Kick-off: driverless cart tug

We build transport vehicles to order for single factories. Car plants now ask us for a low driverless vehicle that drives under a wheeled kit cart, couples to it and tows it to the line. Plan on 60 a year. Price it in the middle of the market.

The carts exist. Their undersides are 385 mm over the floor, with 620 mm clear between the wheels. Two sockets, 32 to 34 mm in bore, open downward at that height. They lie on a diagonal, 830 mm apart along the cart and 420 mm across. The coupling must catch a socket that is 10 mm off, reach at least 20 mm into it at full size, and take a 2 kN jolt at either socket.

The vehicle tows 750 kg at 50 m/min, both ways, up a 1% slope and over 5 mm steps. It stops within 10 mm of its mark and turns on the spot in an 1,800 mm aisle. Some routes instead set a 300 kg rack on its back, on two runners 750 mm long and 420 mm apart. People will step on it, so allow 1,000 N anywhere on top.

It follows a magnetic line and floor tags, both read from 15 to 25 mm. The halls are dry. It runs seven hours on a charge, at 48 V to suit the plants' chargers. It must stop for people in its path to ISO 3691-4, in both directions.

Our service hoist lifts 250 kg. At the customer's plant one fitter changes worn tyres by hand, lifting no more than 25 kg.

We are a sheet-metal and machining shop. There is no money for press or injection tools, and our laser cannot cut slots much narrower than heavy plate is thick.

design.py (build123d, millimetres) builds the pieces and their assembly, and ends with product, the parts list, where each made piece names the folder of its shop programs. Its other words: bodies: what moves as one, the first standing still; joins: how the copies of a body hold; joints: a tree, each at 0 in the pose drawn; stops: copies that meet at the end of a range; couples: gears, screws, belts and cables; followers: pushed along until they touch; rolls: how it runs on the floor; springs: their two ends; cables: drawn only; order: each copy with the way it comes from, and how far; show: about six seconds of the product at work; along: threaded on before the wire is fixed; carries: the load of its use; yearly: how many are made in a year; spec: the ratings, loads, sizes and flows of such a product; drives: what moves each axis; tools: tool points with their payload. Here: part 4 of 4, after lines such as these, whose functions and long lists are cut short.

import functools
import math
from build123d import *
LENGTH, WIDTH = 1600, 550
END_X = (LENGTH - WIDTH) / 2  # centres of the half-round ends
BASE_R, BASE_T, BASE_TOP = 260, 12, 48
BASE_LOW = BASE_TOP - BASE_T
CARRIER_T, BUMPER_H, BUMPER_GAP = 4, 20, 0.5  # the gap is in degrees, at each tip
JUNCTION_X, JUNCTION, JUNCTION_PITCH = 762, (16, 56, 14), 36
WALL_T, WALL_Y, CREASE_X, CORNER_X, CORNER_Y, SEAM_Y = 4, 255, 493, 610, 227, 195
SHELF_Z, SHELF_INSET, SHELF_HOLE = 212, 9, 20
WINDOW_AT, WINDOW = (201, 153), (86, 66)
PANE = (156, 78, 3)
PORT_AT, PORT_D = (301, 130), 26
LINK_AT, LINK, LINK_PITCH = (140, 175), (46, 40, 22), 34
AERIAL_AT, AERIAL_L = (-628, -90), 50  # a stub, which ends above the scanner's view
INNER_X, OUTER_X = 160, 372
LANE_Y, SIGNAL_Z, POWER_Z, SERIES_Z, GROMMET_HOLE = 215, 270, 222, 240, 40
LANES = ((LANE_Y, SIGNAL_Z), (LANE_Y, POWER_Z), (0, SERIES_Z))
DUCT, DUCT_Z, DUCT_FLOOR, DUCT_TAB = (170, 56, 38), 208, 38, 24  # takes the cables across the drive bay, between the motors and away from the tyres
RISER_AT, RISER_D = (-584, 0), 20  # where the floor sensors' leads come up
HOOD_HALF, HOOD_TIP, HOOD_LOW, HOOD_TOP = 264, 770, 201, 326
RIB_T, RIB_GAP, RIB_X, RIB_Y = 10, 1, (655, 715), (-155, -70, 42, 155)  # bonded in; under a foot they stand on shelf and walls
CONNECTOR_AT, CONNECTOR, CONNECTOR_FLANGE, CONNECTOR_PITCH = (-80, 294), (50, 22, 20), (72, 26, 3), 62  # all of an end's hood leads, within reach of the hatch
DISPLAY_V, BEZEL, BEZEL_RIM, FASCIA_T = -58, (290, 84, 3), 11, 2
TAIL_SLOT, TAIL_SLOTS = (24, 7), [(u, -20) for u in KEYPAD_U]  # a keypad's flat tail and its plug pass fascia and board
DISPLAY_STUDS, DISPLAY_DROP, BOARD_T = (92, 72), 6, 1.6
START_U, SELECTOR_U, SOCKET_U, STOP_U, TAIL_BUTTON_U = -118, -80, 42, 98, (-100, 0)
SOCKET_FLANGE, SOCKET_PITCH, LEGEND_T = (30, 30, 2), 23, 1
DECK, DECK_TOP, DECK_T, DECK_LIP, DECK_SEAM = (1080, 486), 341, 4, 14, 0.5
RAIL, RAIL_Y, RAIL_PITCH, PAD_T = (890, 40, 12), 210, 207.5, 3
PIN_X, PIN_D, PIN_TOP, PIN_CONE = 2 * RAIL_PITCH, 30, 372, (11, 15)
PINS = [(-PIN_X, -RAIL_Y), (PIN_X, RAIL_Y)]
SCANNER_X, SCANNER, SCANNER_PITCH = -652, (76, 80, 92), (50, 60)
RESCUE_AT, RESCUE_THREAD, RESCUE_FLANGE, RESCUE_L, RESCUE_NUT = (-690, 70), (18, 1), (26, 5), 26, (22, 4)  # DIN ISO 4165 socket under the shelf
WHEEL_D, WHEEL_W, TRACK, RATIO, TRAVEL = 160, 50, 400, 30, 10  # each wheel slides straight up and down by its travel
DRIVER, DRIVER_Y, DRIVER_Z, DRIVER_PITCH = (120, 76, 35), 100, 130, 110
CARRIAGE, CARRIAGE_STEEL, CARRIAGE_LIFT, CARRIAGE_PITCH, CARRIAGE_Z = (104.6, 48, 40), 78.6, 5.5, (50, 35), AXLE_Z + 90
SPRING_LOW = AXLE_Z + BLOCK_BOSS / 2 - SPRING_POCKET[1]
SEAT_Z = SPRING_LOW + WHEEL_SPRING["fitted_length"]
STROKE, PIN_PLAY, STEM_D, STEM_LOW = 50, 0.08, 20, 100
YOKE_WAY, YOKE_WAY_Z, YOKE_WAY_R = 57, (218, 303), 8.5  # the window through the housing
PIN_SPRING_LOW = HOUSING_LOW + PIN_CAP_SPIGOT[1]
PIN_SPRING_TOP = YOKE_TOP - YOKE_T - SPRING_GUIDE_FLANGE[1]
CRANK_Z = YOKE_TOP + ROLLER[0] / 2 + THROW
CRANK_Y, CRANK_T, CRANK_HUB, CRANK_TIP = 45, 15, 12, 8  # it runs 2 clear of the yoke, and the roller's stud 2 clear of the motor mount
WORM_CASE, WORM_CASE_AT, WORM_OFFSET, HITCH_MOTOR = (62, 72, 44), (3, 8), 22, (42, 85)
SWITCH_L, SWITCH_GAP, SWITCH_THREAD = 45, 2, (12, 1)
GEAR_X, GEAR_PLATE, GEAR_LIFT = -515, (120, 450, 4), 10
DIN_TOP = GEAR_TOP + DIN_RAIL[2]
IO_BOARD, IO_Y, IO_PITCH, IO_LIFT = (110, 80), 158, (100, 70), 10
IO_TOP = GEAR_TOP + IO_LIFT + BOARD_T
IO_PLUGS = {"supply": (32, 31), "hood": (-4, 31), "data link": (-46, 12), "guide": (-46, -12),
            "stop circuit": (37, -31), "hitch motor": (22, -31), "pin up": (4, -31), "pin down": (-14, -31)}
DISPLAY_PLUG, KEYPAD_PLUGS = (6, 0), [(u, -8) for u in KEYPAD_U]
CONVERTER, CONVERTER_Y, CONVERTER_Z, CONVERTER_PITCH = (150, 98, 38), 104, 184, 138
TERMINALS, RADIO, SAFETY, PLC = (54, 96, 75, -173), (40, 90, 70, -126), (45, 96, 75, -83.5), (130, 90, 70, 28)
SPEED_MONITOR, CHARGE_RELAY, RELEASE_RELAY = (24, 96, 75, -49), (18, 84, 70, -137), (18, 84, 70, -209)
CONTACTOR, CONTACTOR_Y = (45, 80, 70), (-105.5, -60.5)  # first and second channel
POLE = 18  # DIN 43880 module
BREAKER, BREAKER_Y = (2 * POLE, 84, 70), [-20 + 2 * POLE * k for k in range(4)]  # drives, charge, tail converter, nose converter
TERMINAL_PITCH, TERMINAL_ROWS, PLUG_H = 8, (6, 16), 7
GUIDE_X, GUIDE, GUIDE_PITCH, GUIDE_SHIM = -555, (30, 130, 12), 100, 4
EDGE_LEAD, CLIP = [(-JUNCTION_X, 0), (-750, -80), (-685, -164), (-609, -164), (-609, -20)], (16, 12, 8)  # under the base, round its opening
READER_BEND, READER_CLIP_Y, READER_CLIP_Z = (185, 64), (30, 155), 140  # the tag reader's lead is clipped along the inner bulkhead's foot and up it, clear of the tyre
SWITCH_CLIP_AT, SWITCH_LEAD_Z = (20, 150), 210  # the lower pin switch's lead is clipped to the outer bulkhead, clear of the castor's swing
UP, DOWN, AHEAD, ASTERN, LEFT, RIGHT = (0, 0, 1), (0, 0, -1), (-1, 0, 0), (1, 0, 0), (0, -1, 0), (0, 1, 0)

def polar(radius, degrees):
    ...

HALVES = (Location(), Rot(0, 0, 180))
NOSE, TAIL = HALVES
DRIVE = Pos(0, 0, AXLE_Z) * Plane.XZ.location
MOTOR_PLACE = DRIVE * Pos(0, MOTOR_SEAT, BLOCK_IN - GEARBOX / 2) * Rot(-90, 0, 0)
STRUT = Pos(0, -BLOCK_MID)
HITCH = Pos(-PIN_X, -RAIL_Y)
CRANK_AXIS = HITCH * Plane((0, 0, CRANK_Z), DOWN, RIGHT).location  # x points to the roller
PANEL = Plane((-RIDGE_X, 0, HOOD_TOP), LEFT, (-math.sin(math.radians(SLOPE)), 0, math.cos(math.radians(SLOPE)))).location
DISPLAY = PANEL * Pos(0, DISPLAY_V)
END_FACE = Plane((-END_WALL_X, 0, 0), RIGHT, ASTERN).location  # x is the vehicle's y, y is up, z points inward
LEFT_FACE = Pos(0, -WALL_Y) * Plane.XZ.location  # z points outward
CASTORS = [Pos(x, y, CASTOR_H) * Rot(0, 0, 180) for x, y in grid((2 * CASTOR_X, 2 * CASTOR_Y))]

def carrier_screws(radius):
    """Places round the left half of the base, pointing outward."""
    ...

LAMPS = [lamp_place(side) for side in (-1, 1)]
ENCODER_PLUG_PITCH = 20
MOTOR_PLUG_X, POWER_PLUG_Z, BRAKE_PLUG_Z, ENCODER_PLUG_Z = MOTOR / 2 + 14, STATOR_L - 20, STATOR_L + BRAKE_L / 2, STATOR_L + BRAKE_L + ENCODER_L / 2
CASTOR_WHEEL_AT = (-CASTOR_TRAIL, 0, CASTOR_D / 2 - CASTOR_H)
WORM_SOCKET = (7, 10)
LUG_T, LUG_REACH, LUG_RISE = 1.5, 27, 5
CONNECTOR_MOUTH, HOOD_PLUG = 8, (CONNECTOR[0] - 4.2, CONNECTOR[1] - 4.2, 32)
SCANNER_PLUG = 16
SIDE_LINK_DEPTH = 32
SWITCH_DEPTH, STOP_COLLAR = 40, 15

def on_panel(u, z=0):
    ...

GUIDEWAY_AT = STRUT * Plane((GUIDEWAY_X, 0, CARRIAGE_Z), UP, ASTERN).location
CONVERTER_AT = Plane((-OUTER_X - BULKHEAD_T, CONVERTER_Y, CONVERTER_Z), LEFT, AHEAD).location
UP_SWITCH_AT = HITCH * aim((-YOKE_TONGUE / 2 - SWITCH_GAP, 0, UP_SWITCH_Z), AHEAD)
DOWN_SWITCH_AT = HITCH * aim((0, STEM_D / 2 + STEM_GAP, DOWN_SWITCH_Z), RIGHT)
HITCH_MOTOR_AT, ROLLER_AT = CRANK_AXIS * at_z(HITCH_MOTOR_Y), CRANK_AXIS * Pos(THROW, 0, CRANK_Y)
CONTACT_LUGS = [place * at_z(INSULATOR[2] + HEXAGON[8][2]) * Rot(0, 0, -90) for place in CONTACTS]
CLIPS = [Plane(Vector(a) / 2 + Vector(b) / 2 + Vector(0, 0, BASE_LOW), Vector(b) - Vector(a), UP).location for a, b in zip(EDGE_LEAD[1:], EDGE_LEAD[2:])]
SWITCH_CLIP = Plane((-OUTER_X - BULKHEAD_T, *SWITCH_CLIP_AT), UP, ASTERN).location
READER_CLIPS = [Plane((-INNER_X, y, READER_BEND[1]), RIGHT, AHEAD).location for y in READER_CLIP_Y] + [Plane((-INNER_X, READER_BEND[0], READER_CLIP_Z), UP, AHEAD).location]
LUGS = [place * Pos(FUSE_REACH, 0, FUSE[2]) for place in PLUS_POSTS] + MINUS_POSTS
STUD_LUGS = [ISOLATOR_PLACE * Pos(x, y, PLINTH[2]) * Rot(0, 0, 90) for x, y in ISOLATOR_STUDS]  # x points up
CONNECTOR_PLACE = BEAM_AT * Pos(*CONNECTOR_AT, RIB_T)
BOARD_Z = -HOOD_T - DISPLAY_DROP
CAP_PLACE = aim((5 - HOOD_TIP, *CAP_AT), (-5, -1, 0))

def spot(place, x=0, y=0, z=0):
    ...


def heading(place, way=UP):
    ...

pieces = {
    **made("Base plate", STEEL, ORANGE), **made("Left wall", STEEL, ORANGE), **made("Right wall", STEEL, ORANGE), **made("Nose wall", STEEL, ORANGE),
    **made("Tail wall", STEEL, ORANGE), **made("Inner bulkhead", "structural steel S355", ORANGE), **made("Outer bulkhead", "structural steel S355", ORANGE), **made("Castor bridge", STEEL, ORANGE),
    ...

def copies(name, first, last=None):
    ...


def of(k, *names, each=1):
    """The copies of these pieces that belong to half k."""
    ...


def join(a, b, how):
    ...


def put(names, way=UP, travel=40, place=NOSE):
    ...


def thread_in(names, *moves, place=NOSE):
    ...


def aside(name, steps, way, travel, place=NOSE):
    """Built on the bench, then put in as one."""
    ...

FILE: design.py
CAP_EYE = list(CAP_PLACE.position + Vector(heading(CAP_PLACE)) * 6 + Vector(0, 0, 12.5))
SIDE, END = ("left", "right"), ("front", "rear")
SIDE_WALL, END_WALL = (["Left wall-1"], ["Right wall-1"]), (["Nose wall-1"], ["Tail wall-1"])
RAIL_UNITS = (["End clamp-1", "Terminal block-1", "Wireless client-1", "Safety relay-1", "Speed monitor-1", "Controller-1", "End clamp-2"],
              ["End clamp-3", "Release relay-1", "Terminal block-2", "Charge contactor-1", *copies("Contactor", 1, 2), *copies("Breaker", 1, 4), "End clamp-4"])
LEAD_CLIPS = copies("Cable clip", 2 * len(CLIPS) + 1, 2 * len(CLIPS) + 2 + len(READER_CLIPS))  # one for each half's pin switch, then the tag reader's
bodies, joints, joins, couples, followers, springs, stops, drives = {"frame": ["Base plate-1"]}, [], [], [], [], [], [], []

# The guides are upright, so that neither drive nor brake changes a wheel's 560 N: at a friction of 0.5 the two grip with 560 N, over a 5 mm dip with 520 N.
# The castors keep 1130 N, and the cart acts on the pins 0.41 m over the floor. In pitch they hold 530 N m: a stop asks 300 N m on a dry floor (0.76), and 390 at a friction of 1.
# In roll they hold 169 N m, or 126 when they trail inward: a 2 m curve at the full 50 m/min asks 120 N m. Curves are taken at 0.2 m/s2, which asks 68 N m.
for k, half in enumerate(HALVES):
    side, end, axle, crank, hitch = SIDE[k], END[k], half * DRIVE, half * CRANK_AXIS, half * HITCH
    bodies |= {
        f"{side} block": of(k, "Axle block", "Carriage", "Outer spacer", "Gearbox case", "Motor stator", "Motor brake", "Motor encoder")
        + of(k, "Bearing outer ring", each=2) + of(k, "Carriage screw", "Gearbox screw", "Motor screw", each=4),
        f"{side} wheel": of(k, "Axle", "Inner spacer", "Axle circlip", "Gearbox key", "Wheel key", "Wheel hub", "Tyre", "Axle washer", "Axle nut", "Gearbox output")
        + of(k, "Bearing inner ring", each=2),
        f"{side} rotor": of(k, "Motor rotor", "Gearbox input", "Clamp screw"),
        f"{end} crank": of(k, "Hitch motor shaft", "Crank", "Crank set screw", "Roller stud"),
        f"{end} roller": of(k, "Roller"),
        f"{end} pin": of(k, "Hitch pin", "Pin yoke", "Yoke buffer", "Yoke set screw", "Spring guide")}
    joints += [
        {"name": f"{side} suspension", "type": "slide", "on": "frame", "moves": f"{side} block", "at": spot(half * GUIDEWAY_AT, z=CARRIAGE[2]), "axis": UP, "range": [-TRAVEL, TRAVEL]},
        {"name": f"{side} wheel", "type": "hinge", "on": f"{side} block", "moves": f"{side} wheel", "at": spot(axle, z=TRACK / 2), "axis": LEFT},
        {"name": f"{side} rotor", "type": "hinge", "on": f"{side} block", "moves": f"{side} rotor", "at": spot(half * MOTOR_PLACE), "axis": UP},
        {"name": f"{end} hitch", "type": "hinge", "on": "frame", "moves": f"{end} crank", "at": spot(crank, z=CRANK_Y), "axis": heading(crank)},
        {"name": f"{end} roller", "type": "hinge", "on": f"{end} crank", "moves": f"{end} roller", "at": spot(half * ROLLER_AT), "axis": heading(crank)},
        {"name": f"{end} pin", "type": "slide", "on": "frame", "moves": f"{end} pin", "at": spot(hitch, z=YOKE_WAY_Z[1]), "axis": UP, "range": [0, STROKE]}]
    couples += [{"follows": f"{side} rotor", "drive": f"{side} wheel", "ratio": RATIO * (1 - 2 * k), "between": of(k, "Gearbox input", "Gearbox output"), "unit": True}]
    followers += [{"joint": f"{end} pin", "between": of(k, "Pin yoke", "Roller"), "toward": 1}]
    springs += [{"copy": f"Wheel spring-{k + 1}", "from": [f"{side} block", spot(half * STRUT, z=SPRING_LOW)], "to": ["frame", spot(half * STRUT, z=SEAT_Z)]},
                {"copy": f"Pin spring-{k + 1}", "from": ["frame", spot(hitch, z=PIN_SPRING_LOW)], "to": [f"{end} pin", spot(hitch, z=PIN_SPRING_TOP)]}]
    stops += [{"joint": f"{side} suspension", "at": at, "between": [*of(k, "Axle block"), stop]} for at, stop in zip((TRAVEL, -TRAVEL), of(k, "Spring seat") + of(k, "Stop ring", each=2)[1:])]
    stops += [{"joint": f"{end} pin", "at": STROKE, "between": of(k, "Yoke buffer", "Hitch housing")}]
    drives += [{"joint": f"{side} wheel", "by": of(k, "Motor stator", "Motor rotor"), "rated": 32, "peak": 96, "speed": 600, "brake": True},  # 1.27 N m x 30 x 0.85
               {"joint": f"{end} hitch", "by": of(k, "Hitch gearhead", "Hitch motor shaft"), "rated": 6, "peak": 9, "speed": 180}]  # the peak is at the board's limit of 3.2 A
    bulkheads = copies("Inner bulkhead", 1, 2) + copies("Outer bulkhead", 1, 2)
    joins += (  # the frame is MIG stitch-welded from inside
        join(["Base plate-1"], SIDE_WALL[k] + END_WALL[k] + of(k, "Inner bulkhead", "Outer bulkhead"), "weld")
        + join(SIDE_WALL[k], bulkheads + copies("Castor bridge", 1, 2), "weld") + join(END_WALL[k], of(k, "Castor bridge"), "weld")
        + join(["Base plate-1", *of(k, "Castor bridge")], of(k, "Bridge leg", each=2), "weld") + join(["Cable duct-1"], of(k, "Inner bulkhead"), "weld")
        + join(of(k, "Column foot"), of(k, "Foot dowel", each=2), "press") + join(of(k, "Axle"), of(k, "Bearing inner ring", each=2), "press")
        + join(of(k, "Wheel hub"), of(k, "Tyre"), "press") + join(of(k, "Motor rotor"), of(k, "Gearbox input"), "clamp")
        + join(of(k, "Axle"), of(k, "Axle circlip"), "snap") + join(["Base plate-1"], of(k, "Cable clip", each=len(CLIPS)), "glue")
        + join(of(k, "Outer bulkhead"), [LEAD_CLIPS[k]], "glue")
        + join(of(k, "Hitch housing"), of(k, "Upper pin bush", "Wiper"), "press") + join(of(k, "Pin cap"), of(k, "Lower pin bush"), "press")
        + [[a, b, "glue"] for a, b in zip(of(k, "Stop ring", each=2), of(k, "Spring seat", "Column foot"))] + join(of(k, "Pin yoke"), of(k, "Yoke buffer"), "glue")
        + join(["Hood-1"], of(k, "Hood beam") + of(k, "Hood rib", each=len(RIB_Y)), "glue")
        + join(of(k, "Battery strap"), of(k, "Battery cushion"), "glue") + join(of(k, "DIN rail"), RAIL_UNITS[k], "clamp")
        + join(of(k, "Bumper carrier"), of(k, "Safety edge"), "glue") + join(SIDE_WALL[k], of(k, "Side strip"), "glue") + join(of(k, "Rail"), of(k, "Rail pad"), "glue"))

joins += (join(["Left wall-1"], ["Sounder-1"], "glue") + join(["Fascia-1"], copies("Keypad", 1, 2), "glue") + join(["Inner bulkhead-1"], LEAD_CLIPS[2:], "glue")
          + join(["Display board-1"], copies("LED digits", 1, 4), "solder") + join(["Busbar-1"], copies("Breaker", 1, 4), "clamp")
          + [[boot, bolt, "press"] for boot, bolt in zip(copies("Terminal boot", 1, 8), copies("Lug bolt", 1, 4) + copies("Lug bolt", 9, 12))]
          + [[f"Isolator boot-{n}", f"Isolator nut-{n}", "press"] for n in (1, 2)])

bodies["cap"] = ["Socket cap-1"]
joints += [{"name": "cap", "type": "hinge", "on": "frame", "moves": "cap", "at": CAP_EYE, "axis": UP, "range": [-3, 3], "slack": True}]  # it dangles freely on its chain

for n, place in enumerate(CASTORS, 1):
    bodies |= {f"castor {n} fork": copies("Castor fork", n), f"castor {n} wheel": copies("Castor wheel", n)}
    joints += [{"name": f"castor {n} swivel", "type": "hinge", "on": "frame", "moves": f"castor {n} fork", "at": spot(place), "axis": UP},
               {"name": f"castor {n} wheel", "type": "hinge", "on": f"castor {n} fork", "moves": f"castor {n} wheel", "at": spot(place, *CASTOR_WHEEL_AT), "axis": LEFT}]


def frame_steps():
    middle = [{"put": ["Inner bulkhead-1"]}, put(["Cable duct-1"], ASTERN), put(["Inner bulkhead-2"], ASTERN)]
    steps = [{"put": ["Base plate-1"]}, *aside("drive bay", middle, UP, 40), put(copies("Outer bulkhead", 1, 2) + copies("Bridge leg", 1, 4))]
    steps += [put(SIDE_WALL[k], LEFT, 60, half) for k, half in enumerate(HALVES)] + [put(END_WALL[0] + END_WALL[1], UP, 200), put(copies("Castor bridge", 1, 2), UP, 220)]
    for k, half in enumerate(HALVES):
        steps += [put(of(k, "Corner screw", each=2), AHEAD, 25, half), put(of(k, "Corner nut", each=2), ASTERN, 15, half), put(of(k, "Skirt screw"), LEFT, 15, half),
                  put(of(k, "Skirt nut"), RIGHT, 15, half), put(of(k, "Base grommet"), DOWN, 20), put(of(k, "Bridge grommet"), UP, 20), put(of(k, "Cable clip", each=len(CLIPS)), DOWN),
                  put(of(k, "Grommet", each=2 * len(LANES)), AHEAD, 15, half), put(of(k, "Guide shim"), DOWN), put(of(k, "Guide sensor"), DOWN), put(of(k, "Guide screw", each=2), DOWN)]
    steps += [put(copies("Bridge grommet", 3, 4), UP, 20), put(["Isolator-1", "Isolator knob-1"], ASTERN), put(copies("Isolator screw", 1, 2), ASTERN)]
    steps += [put(copies(f"Isolator {part}", 1, 2), AHEAD, 20) for part in ("lug", "washer", "nut", "boot")]  # while the castor is still out of the way
    steps += [put([f"Castor {part}-{n}" for part in ("plate", "fork", "wheel")], DOWN, 130) for n in range(1, 5)]
    for k, half in enumerate(HALVES):  # the bolts pass in beside the forks
        steps += [thread_in(of(k, "Castor bolt", each=8)[n::2], (0, 0, -12.2), (0, 20 * s, 0), (0, 0, -120), place=half) for n, s in enumerate((-1, 1))]
    steps += [put([LEAD_CLIPS[k]], AHEAD, 15, half) for k, half in enumerate(HALVES)] + [put(LEAD_CLIPS[2:], ASTERN, 15)]
    return steps + [put(["Tag reader-1"], DOWN), put(copies("Reader screw", 1, 2), DOWN)]


def drive_steps(k, half):
    axle, (inner, outer) = half * DRIVE, [[f"Bearing inner ring-{n}", f"Bearing outer ring-{n}"] for n in (2 * k + 1, 2 * k + 2)]
    bump, droop = [[stop] for stop in of(k, "Stop ring", each=2)]
    hub = [{"put": of(k, "Axle block")}, put(outer, DOWN, 60, axle), put(of(k, "Outer spacer", "Inner spacer"), DOWN, 50, axle),
           put(inner, DOWN, 30, axle), put(of(k, "Axle"), UP, 120, axle), put(of(k, "Axle circlip"), DOWN, 60, axle), put(of(k, "Gearbox key", "Wheel key"), ASTERN, 20, axle),
           put(of(k, "Gearbox case", "Gearbox output", "Gearbox input"), DOWN, 70, axle), put(of(k, "Gearbox screw", each=4), UP, 70, axle),
           put(of(k, "Clamp screw"), DOWN, 50, axle),
           *aside(f"{SIDE[k]} wheel", [{"put": of(k, "Wheel hub")}, put(of(k, "Tyre"), DOWN, 60, axle)], UP, 60, axle),
           put(of(k, "Axle washer"), UP, 30, axle), put(of(k, "Axle nut"), UP, 30, axle),
           put(of(k, "Motor stator", "Motor rotor", "Motor brake", "Motor encoder")), put(of(k, "Motor screw", each=4), UP, 150)]
    unit = [{"put": of(k, "Column foot")}, put(of(k, "Foot dowel", each=2)), put(droop), put(of(k, "Guide column")), put(of(k, "Column screw", each=4), DOWN),
            put(of(k, "Guideway"), ASTERN, 20, half), put(of(k, "Guideway screw", each=3), ASTERN, 40, half), put(of(k, "Carriage"), UP, 180),
            *aside(f"{SIDE[k]} axle", hub, ASTERN, 60, half), put(of(k, "Carriage screw", each=4), ASTERN, 30, half), put(of(k, "Wheel spring"), UP, 220),
            *aside(f"{SIDE[k]} seat", [{"put": of(k, "Spring seat")}, put(bump, DOWN)], UP, 200), put(of(k, "Spring perch")), put(of(k, "Perch screw", each=4)),
            *aside(f"{SIDE[k]} preload", [{"put": of(k, "Preload screw")}, put(of(k, "Preload nut"), DOWN, 130)], UP, 150)]
    return [*aside(f"{SIDE[k]} drive", unit, UP, 340), put(of(k, "Foot bolt", each=4), UP, 300)]  # with the deck off it comes out the same way, for a new tyre


def gear_steps(k, half):
    gear = [{"put": of(k, "Gear plate")}, put(of(k, "DIN rail")), put(of(k, "DIN rail screw", each=2)), *[put([unit], RIGHT, 350, half) for unit in RAIL_UNITS[k]],
            *[put(["Busbar-1"])] * k, put(of(k, "Board standoff", each=4)), put(of(k, "IO board")), put(of(k, "Board screw", each=4))]
    return [put(of(k, "Converter"), UP, 200), put(of(k, "Converter screw", each=2), AHEAD, 15, half), put(of(k, "Servo driver"), UP, 240), put(of(k, "Driver screw", each=2), ASTERN, 15, half),
            put(of(k, "Gear plate standoff", each=4)), *aside(f"{END[k]} electrics", gear, UP, 200), put(of(k, "Gear plate screw", each=4))]


def hitch_steps(k, half):
    (up, down), (up_nut, inner_nut, outer_nut) = of(k, "Inductive switch", each=2), of(k, "Switch nut", each=3)
    switch = [{"put": of(k, "Switch bracket")}, put([down], RIGHT, 40, half), put([inner_nut], LEFT, 30, half), put([outer_nut], RIGHT, 25, half)]
    guide = [{"put": of(k, "Hitch housing")}, put(of(k, "Upper pin bush")), put(of(k, "Wiper")),
             *aside(f"{END[k]} yoke", [{"put": of(k, "Pin yoke")}, put(of(k, "Yoke buffer"))], RIGHT, 60, half), put(of(k, "Hitch pin"), UP, 250),
             put(of(k, "Yoke set screw"), LEFT, 30, half), put(of(k, "Spring guide"), DOWN, 140), put(of(k, "Pin spring"), DOWN, 140),
             *aside(f"{END[k]} pin cap", [{"put": of(k, "Pin cap")}, put(of(k, "Lower pin bush"))], DOWN, 80), *aside(f"{END[k]} down switch", switch, RIGHT, 30, half),
             put(of(k, "Pin cap screw", each=4), DOWN), put([up], AHEAD, 30, half), put([up_nut], AHEAD, 50, half)]
    motor = [{"put": of(k, "Motor mount")}, put(of(k, "Hitch gearhead", "Hitch motor", "Hitch motor shaft"), RIGHT, 80, half), put(of(k, "Gearhead screw", each=4), LEFT, 30, half),
             put(of(k, "Crank"), LEFT, 25, half), put(of(k, "Crank set screw")), put(of(k, "Roller stud", "Roller"), LEFT, 25, half)]
    return [*aside(f"{END[k]} pin guide", guide, UP, 240), put(of(k, "Housing bolt", each=4), ASTERN, 30, half),
            *aside(f"{END[k]} pin motor", motor, UP, 180), put(of(k, "Mount screw", each=2), AHEAD, 15, half)]


def outside_steps():
    steps = []
    for k, half in enumerate(HALVES):
        steps += [put(of(k, "Bumper carrier"), LEFT, 280, half), *[put([screw], UP, 20, half * place) for screw, place in zip(of(k, "Carrier screw", each=6), carrier_screws(BASE_R))],
                  put(of(k, "Safety edge"), LEFT, 290, half), put(of(k, "Side strip"), LEFT, 40, half), put(of(k, "Edge junction")), put(of(k, "Junction screw", each=2)),
                  put(of(k, "End data link"), AHEAD, 40, half), put(of(k, "Link screw", each=2), AHEAD, 30, half)]
    contacts = [{"put": ["Insulator-1"]}, put(copies("Charging contact", 1, 2), DOWN), put(copies("Contact nut", 1, 2))]
    return steps + [
        put(copies("Earthing chain", 1, 2), DOWN), put(copies("Chain screw", 1, 2), DOWN, 15), put(["Data plate-1"], AHEAD), put(copies("Plate rivet", 1, 4), AHEAD, 15),
        put(copies("Blanking plug", 1, 3), AHEAD, 15), put(["Rescue socket-1"], DOWN), put(["Rescue socket nut-1"]),
        put(["Aerial-1"], DOWN, 200), put(["Aerial nut-1"]),
        *[thread_in(of(k, "Scanner", "Scanner window"), (0, 0, -SCANNER_PLUG - 1), (-45, 0, 0), (0, -120, 0), (-150, 0, 0), place=half) for k, half in enumerate(HALVES)],
        put(copies("Scanner screw", 1, 8)),
        *aside("charging contacts", contacts, DOWN, 40), put(copies("Insulator screw", 1, 2), DOWN, 25), put(copies("Contact lug", 1, 2)), put(copies("Contact nut", 3, 4)),
        *[thread_in([name], (0, 3, 0), (60, 0, 0), (0, 120, 0), (0, 0, 250)) for name in ("Side pane-1", "Side data link-1")],
        put(copies("Window screw", 1, 8), LEFT, 20), put(["Sounder-1"], RIGHT, 20)]


def battery_steps():
    straps = [step for k in (0, 1) for step in aside(f"{END[k]} strap", [{"put": of(k, "Battery strap")}, put(of(k, "Battery cushion"), DOWN, 180)], UP, 280)]
    return [put(copies("Battery tray", 1, 2), UP, 290), *[put(copies("Battery", n), UP, 290) for n in range(1, 5)], *straps, put(copies("Strap bolt", 1, 4)),
            put(copies("Battery fuse", 1, 4)), put(copies("Battery lug", 1, 8)), put(copies("Lug washer", 1, 12)), put(copies("Lug bolt", 1, 12)), put(copies("Terminal boot", 1, 8))]


def cover_steps():
    hood = [{"put": ["Hood-1"]}, put(copies("Hood rib", 1, 2 * len(RIB_Y)), DOWN, 90)]
    for k, half in enumerate(HALVES):
        beam = [{"put": of(k, "Hood beam")}, put(of(k, "Hood socket"), ASTERN, 30, half), put(of(k, "Connector screw", each=2), ASTERN, 25, half), put(of(k, "Connector nut", each=2), AHEAD, 15, half)]
        hood += aside(f"{END[k]} beam", beam, DOWN, 130)
    for n, place in enumerate([half * lamp for half in HALVES for lamp in LAMPS]):
        hood += [put(of(n, "Lamp"), UP, 20, place), put(of(n, "Lamp screw", each=2), UP, 20, place), put(of(n, "Lamp nut", each=2), DOWN, 10, place)]
    board = [{"put": ["Display board-1"]}, put(copies("LED digits", 1, 4), UP, 20, PANEL)]
    hood += [put(copies("Display screw", 1, 4), UP, 30, PANEL), put(copies("Display spacer", 1, 8), DOWN, 20, PANEL), *aside("display", board, DOWN, 25, PANEL),
             put(copies("Display nut", 5, 8), DOWN, 12, PANEL), put(["Fascia-1"], UP, 20, PANEL), put(["Bezel-1", *copies("Keypad", 1, 2)], UP, 20, PANEL),
             put(copies("Bezel screw", 1, 4) + copies("Bezel middle screw", 1, 2), UP, 30, PANEL), put(copies("Display nut", 1, 4), DOWN, 12, PANEL),
             *[thread_in(of(n, "Bezel nut"), (0, 0, -3.2), (0, side * 12, 0), place=PANEL) for n, side in enumerate((-1, 1))],  # between hood and board
             put(["Stop disc-1", "Legend plate-1", "Legend plate-4"], UP, 20, PANEL), put(["Stop disc-2", *copies("Legend plate", 2, 3)], UP, 20, TAIL * PANEL)]
    switches = [(of(0, "Stop button body", "Stop button head"), NOSE), (of(0, "Push button body", "Push button cap"), NOSE), (["Selector body-1", "Selector knob-1"], NOSE),
                (["Pendant socket-1"], NOSE), (of(1, "Stop button body", "Stop button head"), TAIL), *[(of(n, "Push button body", "Push button cap"), TAIL) for n in (1, 2)]]
    hood += [put(unit, UP, 50, half * PANEL) for unit, half in switches] + [put(copies("Panel nut", 1, 3), DOWN, 40, PANEL), put(copies("Panel nut", 4, 6), DOWN, 40, TAIL * PANEL)]
    hood += [put(copies("Socket screw", 1, 4), UP, 20, PANEL), put(copies("Socket nut", 1, 4), DOWN, 25, PANEL)]
    deck = [{"put": ["Deck-1"]}, put(copies("Rail", 1, 2)), put(copies("Rail screw", 1, 2)), put(copies("Rail nut", 1, 2), DOWN), put(copies("Rail pad", 1, 2))]
    return [*aside("hood", hood, UP, 190), put(copies("Hood sleeve", 1, 6)), put(copies("Hood washer", 1, 6)), put(copies("Hood screw", 1, 6)), put(copies("Deck post", 1, 6)), put(["Socket cap-1"], AHEAD),
            *[thread_in(of(k, "Hood plug"), (25, 0, 0), (0, 0, 80), place=half) for k, half in enumerate(HALVES)], *aside("deck", deck, UP, 60), put(copies("Deck screw", 1, 6))]


order = frame_steps()
for stage in (gear_steps, drive_steps, hitch_steps):
    order += [step for k, half in enumerate(HALVES) for step in stage(k, half)]
order += outside_steps() + battery_steps() + cover_steps()


# Cables

def lead(d, corners, half=NOSE, finish="black rubber", starts_on="frame"):
    """A cable along these corners, each rounded to more than three diameters."""
    corners = [Vector(spot(half, *corner)) for corner in corners]
    ways = [(b - a).normalized() for a, b in zip(corners, corners[1:])]
    stations = [(corners[0], ways[0])]
    for corner, before, after in zip(corners[1:], ways, ways[1:]):
        back = 3.3 * d * math.tan(math.radians(before.get_angle(after)) / 2)
        stations += [(corner - before * back, before), (corner + after * back, after)]
    stations += [(corners[-1], ways[-1])]
    return {"d": d, "finish": finish, "through": [[starts_on if n < 3 else "frame", list(at), list(way)] for n, (at, way) in enumerate(stations)]}


def rise(at, z):
    return [at, (at[0], at[1], z)]


def drop(z, at):
    return rise(at, z)[::-1]


def arch(d, start, z, end, half, finish="black rubber", by=()):
    return lead(d, [*rise(start, z), *[(x, y, z) for x, y in by], *drop(z, end)], half, finish)


def terminal(unit, edge, k, row=0, y=None):
    """On top of a rail unit, k pitches from its middle; edge is OUT toward the vehicle's end, IN toward its middle."""
    return GEAR_X + edge * (unit[1] / 2 - TERMINAL_ROWS[row]), (unit[3] if y is None else y) + k * TERMINAL_PITCH, DIN_TOP + unit[2]


def contactor(n, edge, k, row=0):
    return terminal(CONTACTOR, edge, k, row, CONTACTOR_Y[n])


def breaker(n, pole, row=0, edge=1):
    return terminal(BREAKER, edge, 0, row, BREAKER_Y[n] + pole * POLE / 2)


def plug(name):
    return GEAR_X + IO_PLUGS[name][0], IO_Y + IO_PLUGS[name][1], IO_TOP + PLUG_H


def behind(u, depth=SWITCH_DEPTH - LEGEND_T):
    """Out of the back of a panel switch."""
    return [spot(on_panel(u, -depth - more)) for more in (0, 17)]


def lane(z, seat, *xs):
    """Through the grommets at height z; each cable has one of six seats round the hole."""
    y, up = polar(9, 60 * seat)
    return [(x, LANE_Y + y, z + up) for x in xs]


def driver(y, out=19):
    return out - INNER_X, DRIVER_Y + y, DRIVER_Z + DRIVER[1] / 2


def converter(y):
    return spot(CONVERTER_AT, -y, CONVERTER[1] / 2, CONVERTER[2] / 2)


def to_duct(z, seat, off):
    """From a grommet along the inner bulkhead, clear of the wheel, and into the duct; off is the cable's place across it."""
    x, level = off - 118, DUCT_Z + 18
    return [*lane(z, seat, x), (x, 60, level), (x, off, level)]


def hood_socket(y, z):
    """Into the back of the hood's connector."""
    return [spot(CONNECTOR_PLACE, y, z, -CONNECTOR[2] - more) for more in (22, 0)]


def hood_plug(y, x):
    """Out of the plug, as far as x."""
    start = spot(CONNECTOR_PLACE, y, 0, CONNECTOR_FLANGE[2] - CONNECTOR_MOUTH + HOOD_PLUG[2])
    return [start, (x, *start[1:])]


def motor_socket(z, side=0):
    """Of the motor whose sockets face this half's inner bulkhead; side is 1 for the encoder's outer socket, and -1 for its inner one."""
    x, y, z = other([spot(MOTOR_PLACE, MOTOR_PLUG_X, 0, z)])[0]
    return x, y + side * ENCODER_PLUG_PITCH / 2, z


def other(points):
    """The same points, seen from the other half."""
    return [(-x, -y, z) for x, y, z in points]


def lug_end(place):
    return spot(place, LUG_REACH, 0, LUG_RISE)


def end_leads(k, half):
    """What both ends have. The hub is the safety relay in the nose and the terminal block in the tail."""
    hub, block, worm = (SAFETY, TERMINALS)[k], f"{SIDE[1 - k]} block", spot(HITCH_MOTOR_AT, z=WORM_CASE[2] + WORM_SOCKET[1])
    low, high = [spot(place, z=SWITCH_L) for place in (DOWN_SWITCH_AT, UP_SWITCH_AT)]
    power, encoder = motor_socket(POWER_PLUG_Z), motor_socket(ENCODER_PLUG_Z, 1)
    guide_z, clip_z, riser, link = BASE_LOW - GUIDE_SHIM - GUIDE[2] / 2, BASE_LOW - CLIP[2] / 2, RISER_AT[0], spot(END_FACE, *LINK_AT)
    sensor, level, stop = (SCANNER_X, 0, SHELF_Z + SCANNER_PLUG), CONNECTOR_AT[1], terminal(hub, IN, (0, -2.5)[k], 1)
    tip, clip = -END_X - BASE_R - CARRIER_T, spot(SWITCH_CLIP, z=-CLIP[2] / 2)[:2]
    return [lead(8, [power, (-72, *power[1:]), (-72, 165, power[2]), (-72, 165, 196), *drop(196, driver(28))], half, "orange rubber", block),
            lead(5, [encoder, (-88, *encoder[1:]), (-88, 185, encoder[2]), (-88, 185, 186), *drop(186, driver(44))], half, "green rubber", block),
            lead(5, [worm, (worm[0], 60, CRANK_Z), *drop(CRANK_Z, plug("hitch motor"))], half),
            lead(3.5, [high, (-497, *high[1:]), (-497, -150, 309), (-497, 60, 309), *drop(309, plug("pin up"))], half),
            lead(3.5, [low, (low[0], -125, low[2]), *rise((*clip, low[2]), SWITCH_LEAD_Z), *[(x, y, SWITCH_LEAD_Z) for x, y in ((-425, clip[1]), (-460, 114), (-510, 114))],
                       *drop(SWITCH_LEAD_Z, plug("pin down"))], half),
            *[lead(3.5, [spot(lamp), spot(lamp, z=-36), *hood_socket(y, 6)], half) for lamp, y in zip(LAMPS, (-20, 20))],
            *[lead(3.5, [*behind(u), (-640, 16 - u, 240), *hood_socket(y, z)], half) for u, y, z in zip(((START_U, SELECTOR_U), TAIL_BUTTON_U)[k], (20, 12), (0, -6))],
            lead(4, [*behind(STOP_U), (-640, -STOP_U, 240), *hood_socket(-16, -6)], half, "yellow rubber"),
            lead(4, [*hood_plug((-3.5, -14)[k], stop[0]), *drop(level, stop)[1 - k:]], half, "yellow rubber"),
            lead(6, [*hood_plug(8, -476), (-476, 60, level), *drop(level, plug("hood"))], half),
            lead(3.5, [(GUIDE_X - GUIDE[0] / 2, 0, guide_z), *rise((riser + 2, 0, guide_z), 226), *drop(226, plug("guide"))], half),
            lead(3.5, [link, *rise((riser, *link[1:]), 208), *drop(208, plug("data link"))], half),
            arch(5, sensor, 258, terminal(TERMINALS, OUT, -1.5), half, by=[(-610, -10), (-598, -150)]),
            *[lead(3, [(tip, s * 6, clip_z), (-JUNCTION_X - 2, s * 3, clip_z), (-JUNCTION_X - 2, s * 3, BASE_TOP)], half) for s in (-1, 1)],
            lead(3.5, [(2 - JUNCTION_X, 0, BASE_TOP), (2 - JUNCTION_X, 0, clip_z), *[(x, y, clip_z) for x, y in EDGE_LEAD[1:]], *rise((riser - 2, 0, 24), 251), (-591, -40, 251),
                       *drop(251, terminal(hub, OUT, (0, 1.5)[k]))], half),
            arch(5, plug("stop circuit"), 250, terminal(hub, IN, (2, 2.5)[k], 1), half, "yellow rubber", [(-497, 100), (-497, (-45, -130)[k])]),
            arch(5, plug("supply"), (251, 250)[k], (terminal(PLC, IN, 7.5), terminal(hub, IN, 1.5, 1))[k], half, by=[(-503, 140), (-503, -140)] * k),
            arch(7, converter(-54), 292, terminal(TERMINALS, IN, -2.5), half, by=[(-466, -60), (-466, -155)])]


def nose_leads():
    display = [spot(DISPLAY, *DISPLAY_PLUG, BOARD_Z - BOARD_T - PLUG_H - more) for more in (0, 16)]
    chain = [spot(on_panel(SOCKET_U), 0, -15, 2), spot(on_panel(SOCKET_U), 8, -45, 3), (-HOOD_TIP - 0.5, CAP_EYE[1], 271), CAP_EYE]
    back = BOARD_Z - BOARD_T - PLUG_H
    x, (y, z) = CLIP[2] / 2 - INNER_X, READER_BEND
    grommet_at = lane(POWER_Z, 5, -135)[0]
    reader = [*rise((0, 0, BASE_LOW), z), (x, 0, z), *rise((x, y, z), READER_CLIP_Z + CLIP[0]), (*grommet_at[:2], 190), grommet_at]
    return [arch(3, (*AERIAL_AT, SHELF_Z + 14), 244, terminal(RADIO, OUT, 0), NOSE), arch(5, terminal(RADIO, OUT, 1, 1), 252, terminal(PLC, OUT, -6.5, 1), NOSE, "blue rubber"),
            arch(5, terminal(SAFETY, OUT, 2), 250, terminal(PLC, OUT, -3.5), NOSE), arch(5, terminal(TERMINALS, OUT, 2.5), 256, terminal(SAFETY, OUT, -2), NOSE, "yellow rubber"),
            arch(5, terminal(TERMINALS, OUT, 1.5, 1), 260, terminal(PLC, OUT, -2.5, 1), NOSE),
            lead(4, display + hood_socket(4, 0)), lead(4, [*behind(SOCKET_U, 22), (-640, -SOCKET_U, 256), *hood_socket(-6, -6)]),
            lead(6, hood_plug(18, -486) + drop(CONNECTOR_AT[1], terminal(PLC, IN, -2.5, 1))),
            lead(3.5, hood_plug(-14, -488) + drop(286, converter(-9)), NOSE, "blue rubber"),  # the selector's pair to the remote input
            *[lead(1, [spot(DISPLAY, *slot, FASCIA_T), spot(DISPLAY, *slot, back - 5), spot(DISPLAY, *at, back - 5), spot(DISPLAY, *at, back)]) for slot, at in zip(TAIL_SLOTS, KEYPAD_PLUGS)],
            lead(2.5, chain[::-1], NOSE, "stainless steel", "cap"),
            lead(5, [*rise(terminal(PLC, IN, 6.5), 246), (-455, 115, 246), *lane(SIGNAL_Z, 4, -450, -141), (-141, 190, 238), *drop(238, driver(12))], NOSE, "violet rubber"),
            lead(4, [*rise(terminal(SAFETY, IN, 0), 246), (-457, -60, 246), (-457, 130, 254), *lane(SIGNAL_Z, 5, -457, -133), (-133, 195, 240), (-133, 140, 215), *drop(215, driver(4, 27))], NOSE, "yellow rubber"),
            lead(4, [*reader, *lane(POWER_Z, 5, -464), (-464, 104, 222), (-464, 64, 242), *drop(242, terminal(PLC, IN, 0.5))])]


def monitor_leads():
    """Each encoder's second output, the left one's by the duct, and the speed monitor's link to the safety relay."""
    start, green = motor_socket(ENCODER_PLUG_Z, -1), "green rubber"
    top = start[2]
    left = [start, (-76, *start[1:]), (-76, -20, top), (-76, -20, DUCT_Z + 18)]
    right = [start, (-110, *start[1:]), (-110, 130, top), (-110, 170, 278), *lane(SIGNAL_Z, 2, -110, -445), (-440, 100, 288), *drop(288, terminal(SPEED_MONITOR, IN, 1, 1))]
    return [lead(5, right, NOSE, green, "right block"),
            lead(5, other(left) + [*to_duct(SIGNAL_Z, 1, 20)[::-1], *lane(SIGNAL_Z, 1, -490), (-510, 25, 262), *drop(262, terminal(SPEED_MONITOR, IN, 1))], NOSE, green, "left block"),
            arch(4, terminal(SPEED_MONITOR, OUT, -1, 1), 246, terminal(SAFETY, OUT, 0, 1), NOSE, "yellow rubber")]


def release_leads():
    """The rescue socket's lead, the release relay's feed and two outputs, and the two ends of its coil."""
    red, blue = "red rubber", "blue rubber"
    return [arch(6, (*RESCUE_AT, SHELF_Z + RESCUE_L), 258, terminal(TERMINALS, OUT, 0.5), TAIL, by=[(-620, 40)]),
            arch(5, terminal(TERMINALS, OUT, -0.5, 1), 250, terminal(RELEASE_RELAY, OUT, -0.5), TAIL, red, [(-585, -177), (-585, -213)]),
            arch(4, terminal(RELEASE_RELAY, IN, -0.5), 252, terminal(TERMINALS, OUT, -2.5), TAIL, red),
            arch(4, terminal(RELEASE_RELAY, IN, 0.5), 242, contactor(1, IN, -2, 1), TAIL, blue, [(-500, -190)]),
            arch(3, contactor(1, OUT, 1, 1), 258, terminal(RELEASE_RELAY, OUT, 0.5, 1), TAIL, blue),
            lead(3.5, hood_plug(-3.5, -479) + drop(274, terminal(RELEASE_RELAY, IN, 0.5, 1)), TAIL, blue)]


def battery_leads():
    """In series: tail left, nose left, nose right, tail right. The pack's two ends leave the tail's batteries by the outer bulkhead."""
    ends, red = [lug_end(place) for place in LUGS], "red rubber"
    (nose_left, nose_right, tail_left, _), minus = ends[:4], ends[4:]
    pack_plus, pack_minus = other([tail_left, minus[3]])
    comb_plus, comb_minus = [(*breaker(n, pole, edge=OUT)[:2], DIN_TOP + BREAKER[2] + 8) for n, pole in ((0, -1), (1, 1))]
    near, far = other([lug_end(place) for place in STUD_LUGS])
    x = near[0]
    return [lead(7, [minus[0], (minus[0][0], -70, minus[0][2]), (nose_right[0], 40, nose_right[2]), nose_right], NOSE, red),
            *[lead(7, [nose_left, (nose_left[0], -5, nose_left[2]), (-130, -5, SERIES_Z), (130, -5, SERIES_Z), (minus[2][0], -5, SERIES_Z), (minus[2][0], -70, minus[2][2]), minus[2]], half, red)
              for half in HALVES],
            lead(7, [pack_plus, (pack_plus[0], 5, pack_plus[2]), (-400, 5, pack_plus[2]), (-435, 5, 259), (-520, 5, 259), (-574, -14, 259), (-574, -34, 198), *drop(198, near)], TAIL, red),
            lead(7, [*rise(far, 210), (x + 5, -70, 210), (x + 5, -70, 259), *drop(259, comb_plus)], TAIL, red),
            lead(7, [pack_minus, (pack_minus[0], -70, pack_minus[2]), (pack_minus[0], -5, 233), (-400, -5, 233), (-440, 20, 259), *drop(259, comb_minus)], TAIL)]

def power_leads():
    red, black, blue = "red rubber", "black rubber", "blue rubber"
    link, sounder = other([spot(LEFT_FACE, *WINDOW_AT, -WALL_T - PANE[2] - SIDE_LINK_DEPTH), spot(LEFT_FACE, *PORT_AT, -30)])
    brake = motor_socket(BRAKE_PLUG_Z)
    found = []
    for n, finish in enumerate((red, black)):  # the drives' two cores
        start, x = contactor(1, IN, n - 1), -437 - 7 * n
        found += [arch(5.5, breaker(0, 1 - 2 * n), 260 - 7 * n, contactor(0, IN, n - 1), TAIL, finish), arch(5.5, contactor(0, OUT, n - 1), 254 - 7 * n, contactor(1, OUT, 1 - n), TAIL, finish),
                  lead(5.5, [*rise(start, 247), (x, start[1], 247), (x, 110, 247), *lane(POWER_Z, 4 - 2 * n, x, -141), *drop(214 + 16 * n, driver(-8 - 8 * n))], TAIL, finish)]
    feed = [*rise(breaker(3, -1), 254), (-428, 110, 254), *lane(POWER_Z, 3, -428), *to_duct(POWER_Z, 3, -6)]
    return found + [
        arch(7, breaker(1, -1, 1), 252, terminal(CHARGE_RELAY, IN, 0.5, 1), TAIL), arch(7, breaker(2, -1), 257, converter(-24), TAIL),
        lead(7, other(feed) + [*to_duct(POWER_Z, 2, 6)[::-1], *lane(POWER_Z, 2, -440), (-440, 120, 257), *drop(257, converter(-24))]),
        *[lead(5, [(x, y, z), (-605, y, z), (-585, y, 246), *drop(246, terminal(CHARGE_RELAY, OUT, k))], TAIL, finish)
          for (x, y, z), k, finish in zip(other([lug_end(place) for place in CONTACT_LUGS]), (-0.5, 0.5), (red, black))],
        *[arch(3, terminal(TERMINALS, OUT, k, 1), z, end, TAIL, blue)
          for k, z, end in ((2.5, 243, terminal(CHARGE_RELAY, OUT, 0.5, 1)), (1.5, 248, contactor(0, OUT, -1, 1)), (0.5, 253, contactor(1, OUT, 0, 1)))],
        arch(4, terminal(TERMINALS, IN, 2.5), 246, contactor(0, IN, -2), TAIL, blue), arch(4, contactor(0, OUT, 1, 1), 243, contactor(1, OUT, -1, 1), TAIL, blue),
        lead(4, [brake, (-60, *brake[1:]), *lane(SIGNAL_Z, 5, -60, -462), (-462, 130, 241), (-462, -20, 241), *drop(241, contactor(1, IN, 2))], TAIL, blue, "left block"),
        lead(4, [brake, (-60, *brake[1:]), (-60, 14, brake[2]), (-60, 14, DUCT_Z + 18),
                 *other([*to_duct(SIGNAL_Z, 4, -14)[::-1], *lane(SIGNAL_Z, 4, -457), (-457, 130, 241), (-457, -52.5, 241), *drop(241, contactor(1, IN, 1, 1))])], NOSE, blue, "right block"),
        *[lead(4, [start, *rise((start[0], 190, start[2]), 175), (start[0] - 15, 232, 200), *lane(POWER_Z, seat, -350, x - 16), (x - 16, 125, 244), (x, 95, 244), (x, terminal(TERMINALS, OUT, k)[1], 246),
                   *drop(246, terminal(TERMINALS, OUT, k, 1))], TAIL)
          for start, seat, x, k in ((link, 5, -510, -2.5), (sounder, 0, -516, -1.5))]]


def between_drivers(d, off, finish):
    """Along the duct's floor."""
    def leg(y):
        return [*rise(driver(-44, 17 + y), DUCT_Z + 8), (17 + y - INNER_X, y, DUCT_Z + 8)]
    return lead(d, leg(off) + other(leg(-off))[::-1], NOSE, finish)


def trunk(off, seats, nose_end, tail_end, finish):
    """From the nose along the right side, through the duct, and along the left side to the tail's terminal block."""
    def leg(at, seat, y):
        return [*rise(at, SIGNAL_Z), *lane(SIGNAL_Z, seat, at[0]), *to_duct(SIGNAL_Z, seat, y)]
    return lead(10, leg(nose_end, seats[0], off) + other(leg(tail_end, seats[1], -off))[::-1], NOSE, finish)


# Rails: 48 V, 40 Ah from four batteries in series (10 mm2), each with a 50 A fuse on its plus post, through the isolator on the tail wall to the busbar.
#   The charging contacts (10 A) reach the busbar through their contactor and a 16 A breaker. Neither pole is tied to the frame.
#   24 V for the controls (2.7 A) from the nose's converter, which the selector switches on: its dry contact closes the remote input by a pair of its own (blue)
#   through the hood's plug. 24 V for hitches and brakes (7.3 A at most) from the tail's, whose remote input is strapped, so that it is on with the isolator.
#   Each has a 10 A breaker, and leads of 2 x 1.5 mm2. Every branch has a fuse in its end's terminal block: 2 A for leads of 0.25 mm2,
#   5 A for each hitch feed of 0.75 mm2, 10 A for the release feed and the rescue socket, both of 1.5 mm2. 5 V, 0.5 A is made on each board.
# Wheel motors (10 A, 30 A peak; orange, 4 x 1.5 mm2) and encoders (green): a servo driver each. The drivers get 48 V by two cores of 6 mm2, through the
#   25 A breaker and two poles of both contactors in series; CAN with 24 V for logic (violet) from the controller; safe torque off (yellow) from the safety relay,
#   to which the same lead takes their ready contacts. Each encoder's second output (green) goes straight to the speed monitor, a module of the safety relay.
# Brakes (0.3 A each; blue): straight from the third pole of both contactors in series, so that no program can hold them open once a contactor drops.
# Stop buttons, safety edges and ready contacts: inputs of the safety relay (the tail's by the yellow trunk), which at once takes the torque off, drops both contactors
#   and opens the feed of both hitch motors (a contact and a yellow lead for each IO board).
# Scanners: their end's terminal block, where the cores part. Stop outputs and field inputs go to the safety relay (yellow lead, yellow trunk),
#   and only the warning output to the controller. The relay chooses the field from the speed and direction that the monitor measures: 1.2 m ahead of the bumper
#   up to 0.84 m/s, 0.3 m up to 0.3 m/s, and none up to 0.07 m/s (at the charger), from which the vehicle stops within the edge's 11 mm.
#   In the stop field the controller brakes on the motors, which feed the batteries, while the monitor watches the ramp; at rest the contactors drop.
#   If the speed lies 0.1 s over that ramp or over 0.9 m/s, they drop at once. With the cart, sensor, monitor and brakes then take 0.25 s and 0.21 m, and the tyres 0.62 m.
# Release: the tail's middle button, in series with the mirror contacts of both dropped contactors, switches only the release relay's coil (0.09 A; blue).
#   One pole of the relay (20 A; red) takes 6.7 A from the 10 A fuse to the two 5 A fuses of the IO boards' release inputs (the nose's by the yellow trunk),
#   which run both pins down, with the controls dead too; the other opens the brakes (0.6 A, from their own fuse).
#   With flat batteries the rescue socket under the tail takes 24 V from outside to the tail's terminal block, behind the converter's output diode.
# The charge contactor's coil, the sounder and the side data link: the controller, by the grey trunk.
# Hitch motor (2.2 A, limited to 3.2 A), two lamps, two pin switches, guide sensor, end data link and buttons: the IO board of their end.
# IO boards, display board with its keypads, tag reader and pendant socket: 24 V and RS-485 from the controller; wireless client: Ethernet.
# All that the hood carries goes through one plug at each end.
# A lead of several cores ends at one terminal or plug
OUT, IN = -1, 1
cables = [*end_leads(0, NOSE), *end_leads(1, TAIL), *nose_leads(), *monitor_leads(), *battery_leads(), *power_leads(), *release_leads(),
          *[between_drivers(d, off, f"{colour} rubber") for d, off, colour in ((5.5, -10, "red"), (5.5, -3, "black"), (5, 4, "violet"), (4, 10, "yellow"))],
          trunk(-15, (3, 0), terminal(SAFETY, IN, 2), terminal(TERMINALS, IN, -0.5, 1), "yellow rubber"),
          trunk(-4, (0, 3), terminal(PLC, IN, 2.5, 1), terminal(TERMINALS, IN, -0.5), "grey rubber")]

RACK_KG = 300
product = {
    "name": "Low-profile tunnel AGV", "yearly": 60, "pieces": pieces, "bodies": bodies, "joins": joins, "joints": joints, "stops": stops, "couples": couples,
    "followers": followers, "springs": springs, "drives": drives, "cables": cables, "order": order,
    "rolls": {"along": AHEAD, "wheels": [[f"{SIDE[k]} wheel", f"Tyre-{k + 1}"] for k in (0, 1)] + [[f"castor {n} wheel", f"Castor wheel-{n}"] for n in range(1, 5)]},
    "tools": [{"on": f"Hitch pin-{n}", "at": [*at, PIN_TOP], "payload_kg": 0} for n, at in enumerate(PINS, 1)]  # the 750 kg cart stands on its own wheels and is towed
    + [{"on": "Deck-1", "at": [0, 0, DECK_TOP + RAIL[2] + PAD_T], "payload_kg": RACK_KG}],
    "carries": [{"on": copies("Rail pad", 1, 2), "newtons": 10 * RACK_KG}, {"on": ["Deck-1"], "newtons": 1000}],  # a rack set on the rails; someone who steps across
    "show": [{"light": True, "seconds": 0.3}, {"move": {"roll": 400}, "seconds": 1.2}, {"move": {"front hitch": 180, "rear hitch": 180}, "seconds": 1},
             {"move": {"roll": 1100}, "seconds": 1.8}, {"move": {"front hitch": 360, "rear hitch": 360}, "seconds": 1}, {"move": {"roll": 1400}, "seconds": 1}],
    "spec": {"size": [LENGTH, WIDTH, PIN_TOP], "grams": 229000,
             "volts": 48, "watts": 220, "run_hours": 7, "ip": 20,
             "work": [{"drive": f"{end} hitch", "by": "motor", "out": f"{end} pin", "travel": STROKE, "rated": 6000} for end in END],
             "loads": [{"on": f"Hitch pin-{n}", "newtons": 2000, "way": ASTERN, "at": [*at, PIN_TOP - PIN_CONE[1] + STROKE]} for n, at in enumerate(PINS, 1)]
             + [{"joint": f"{side} wheel", "newton_metres": 96} for side in SIDE]}}
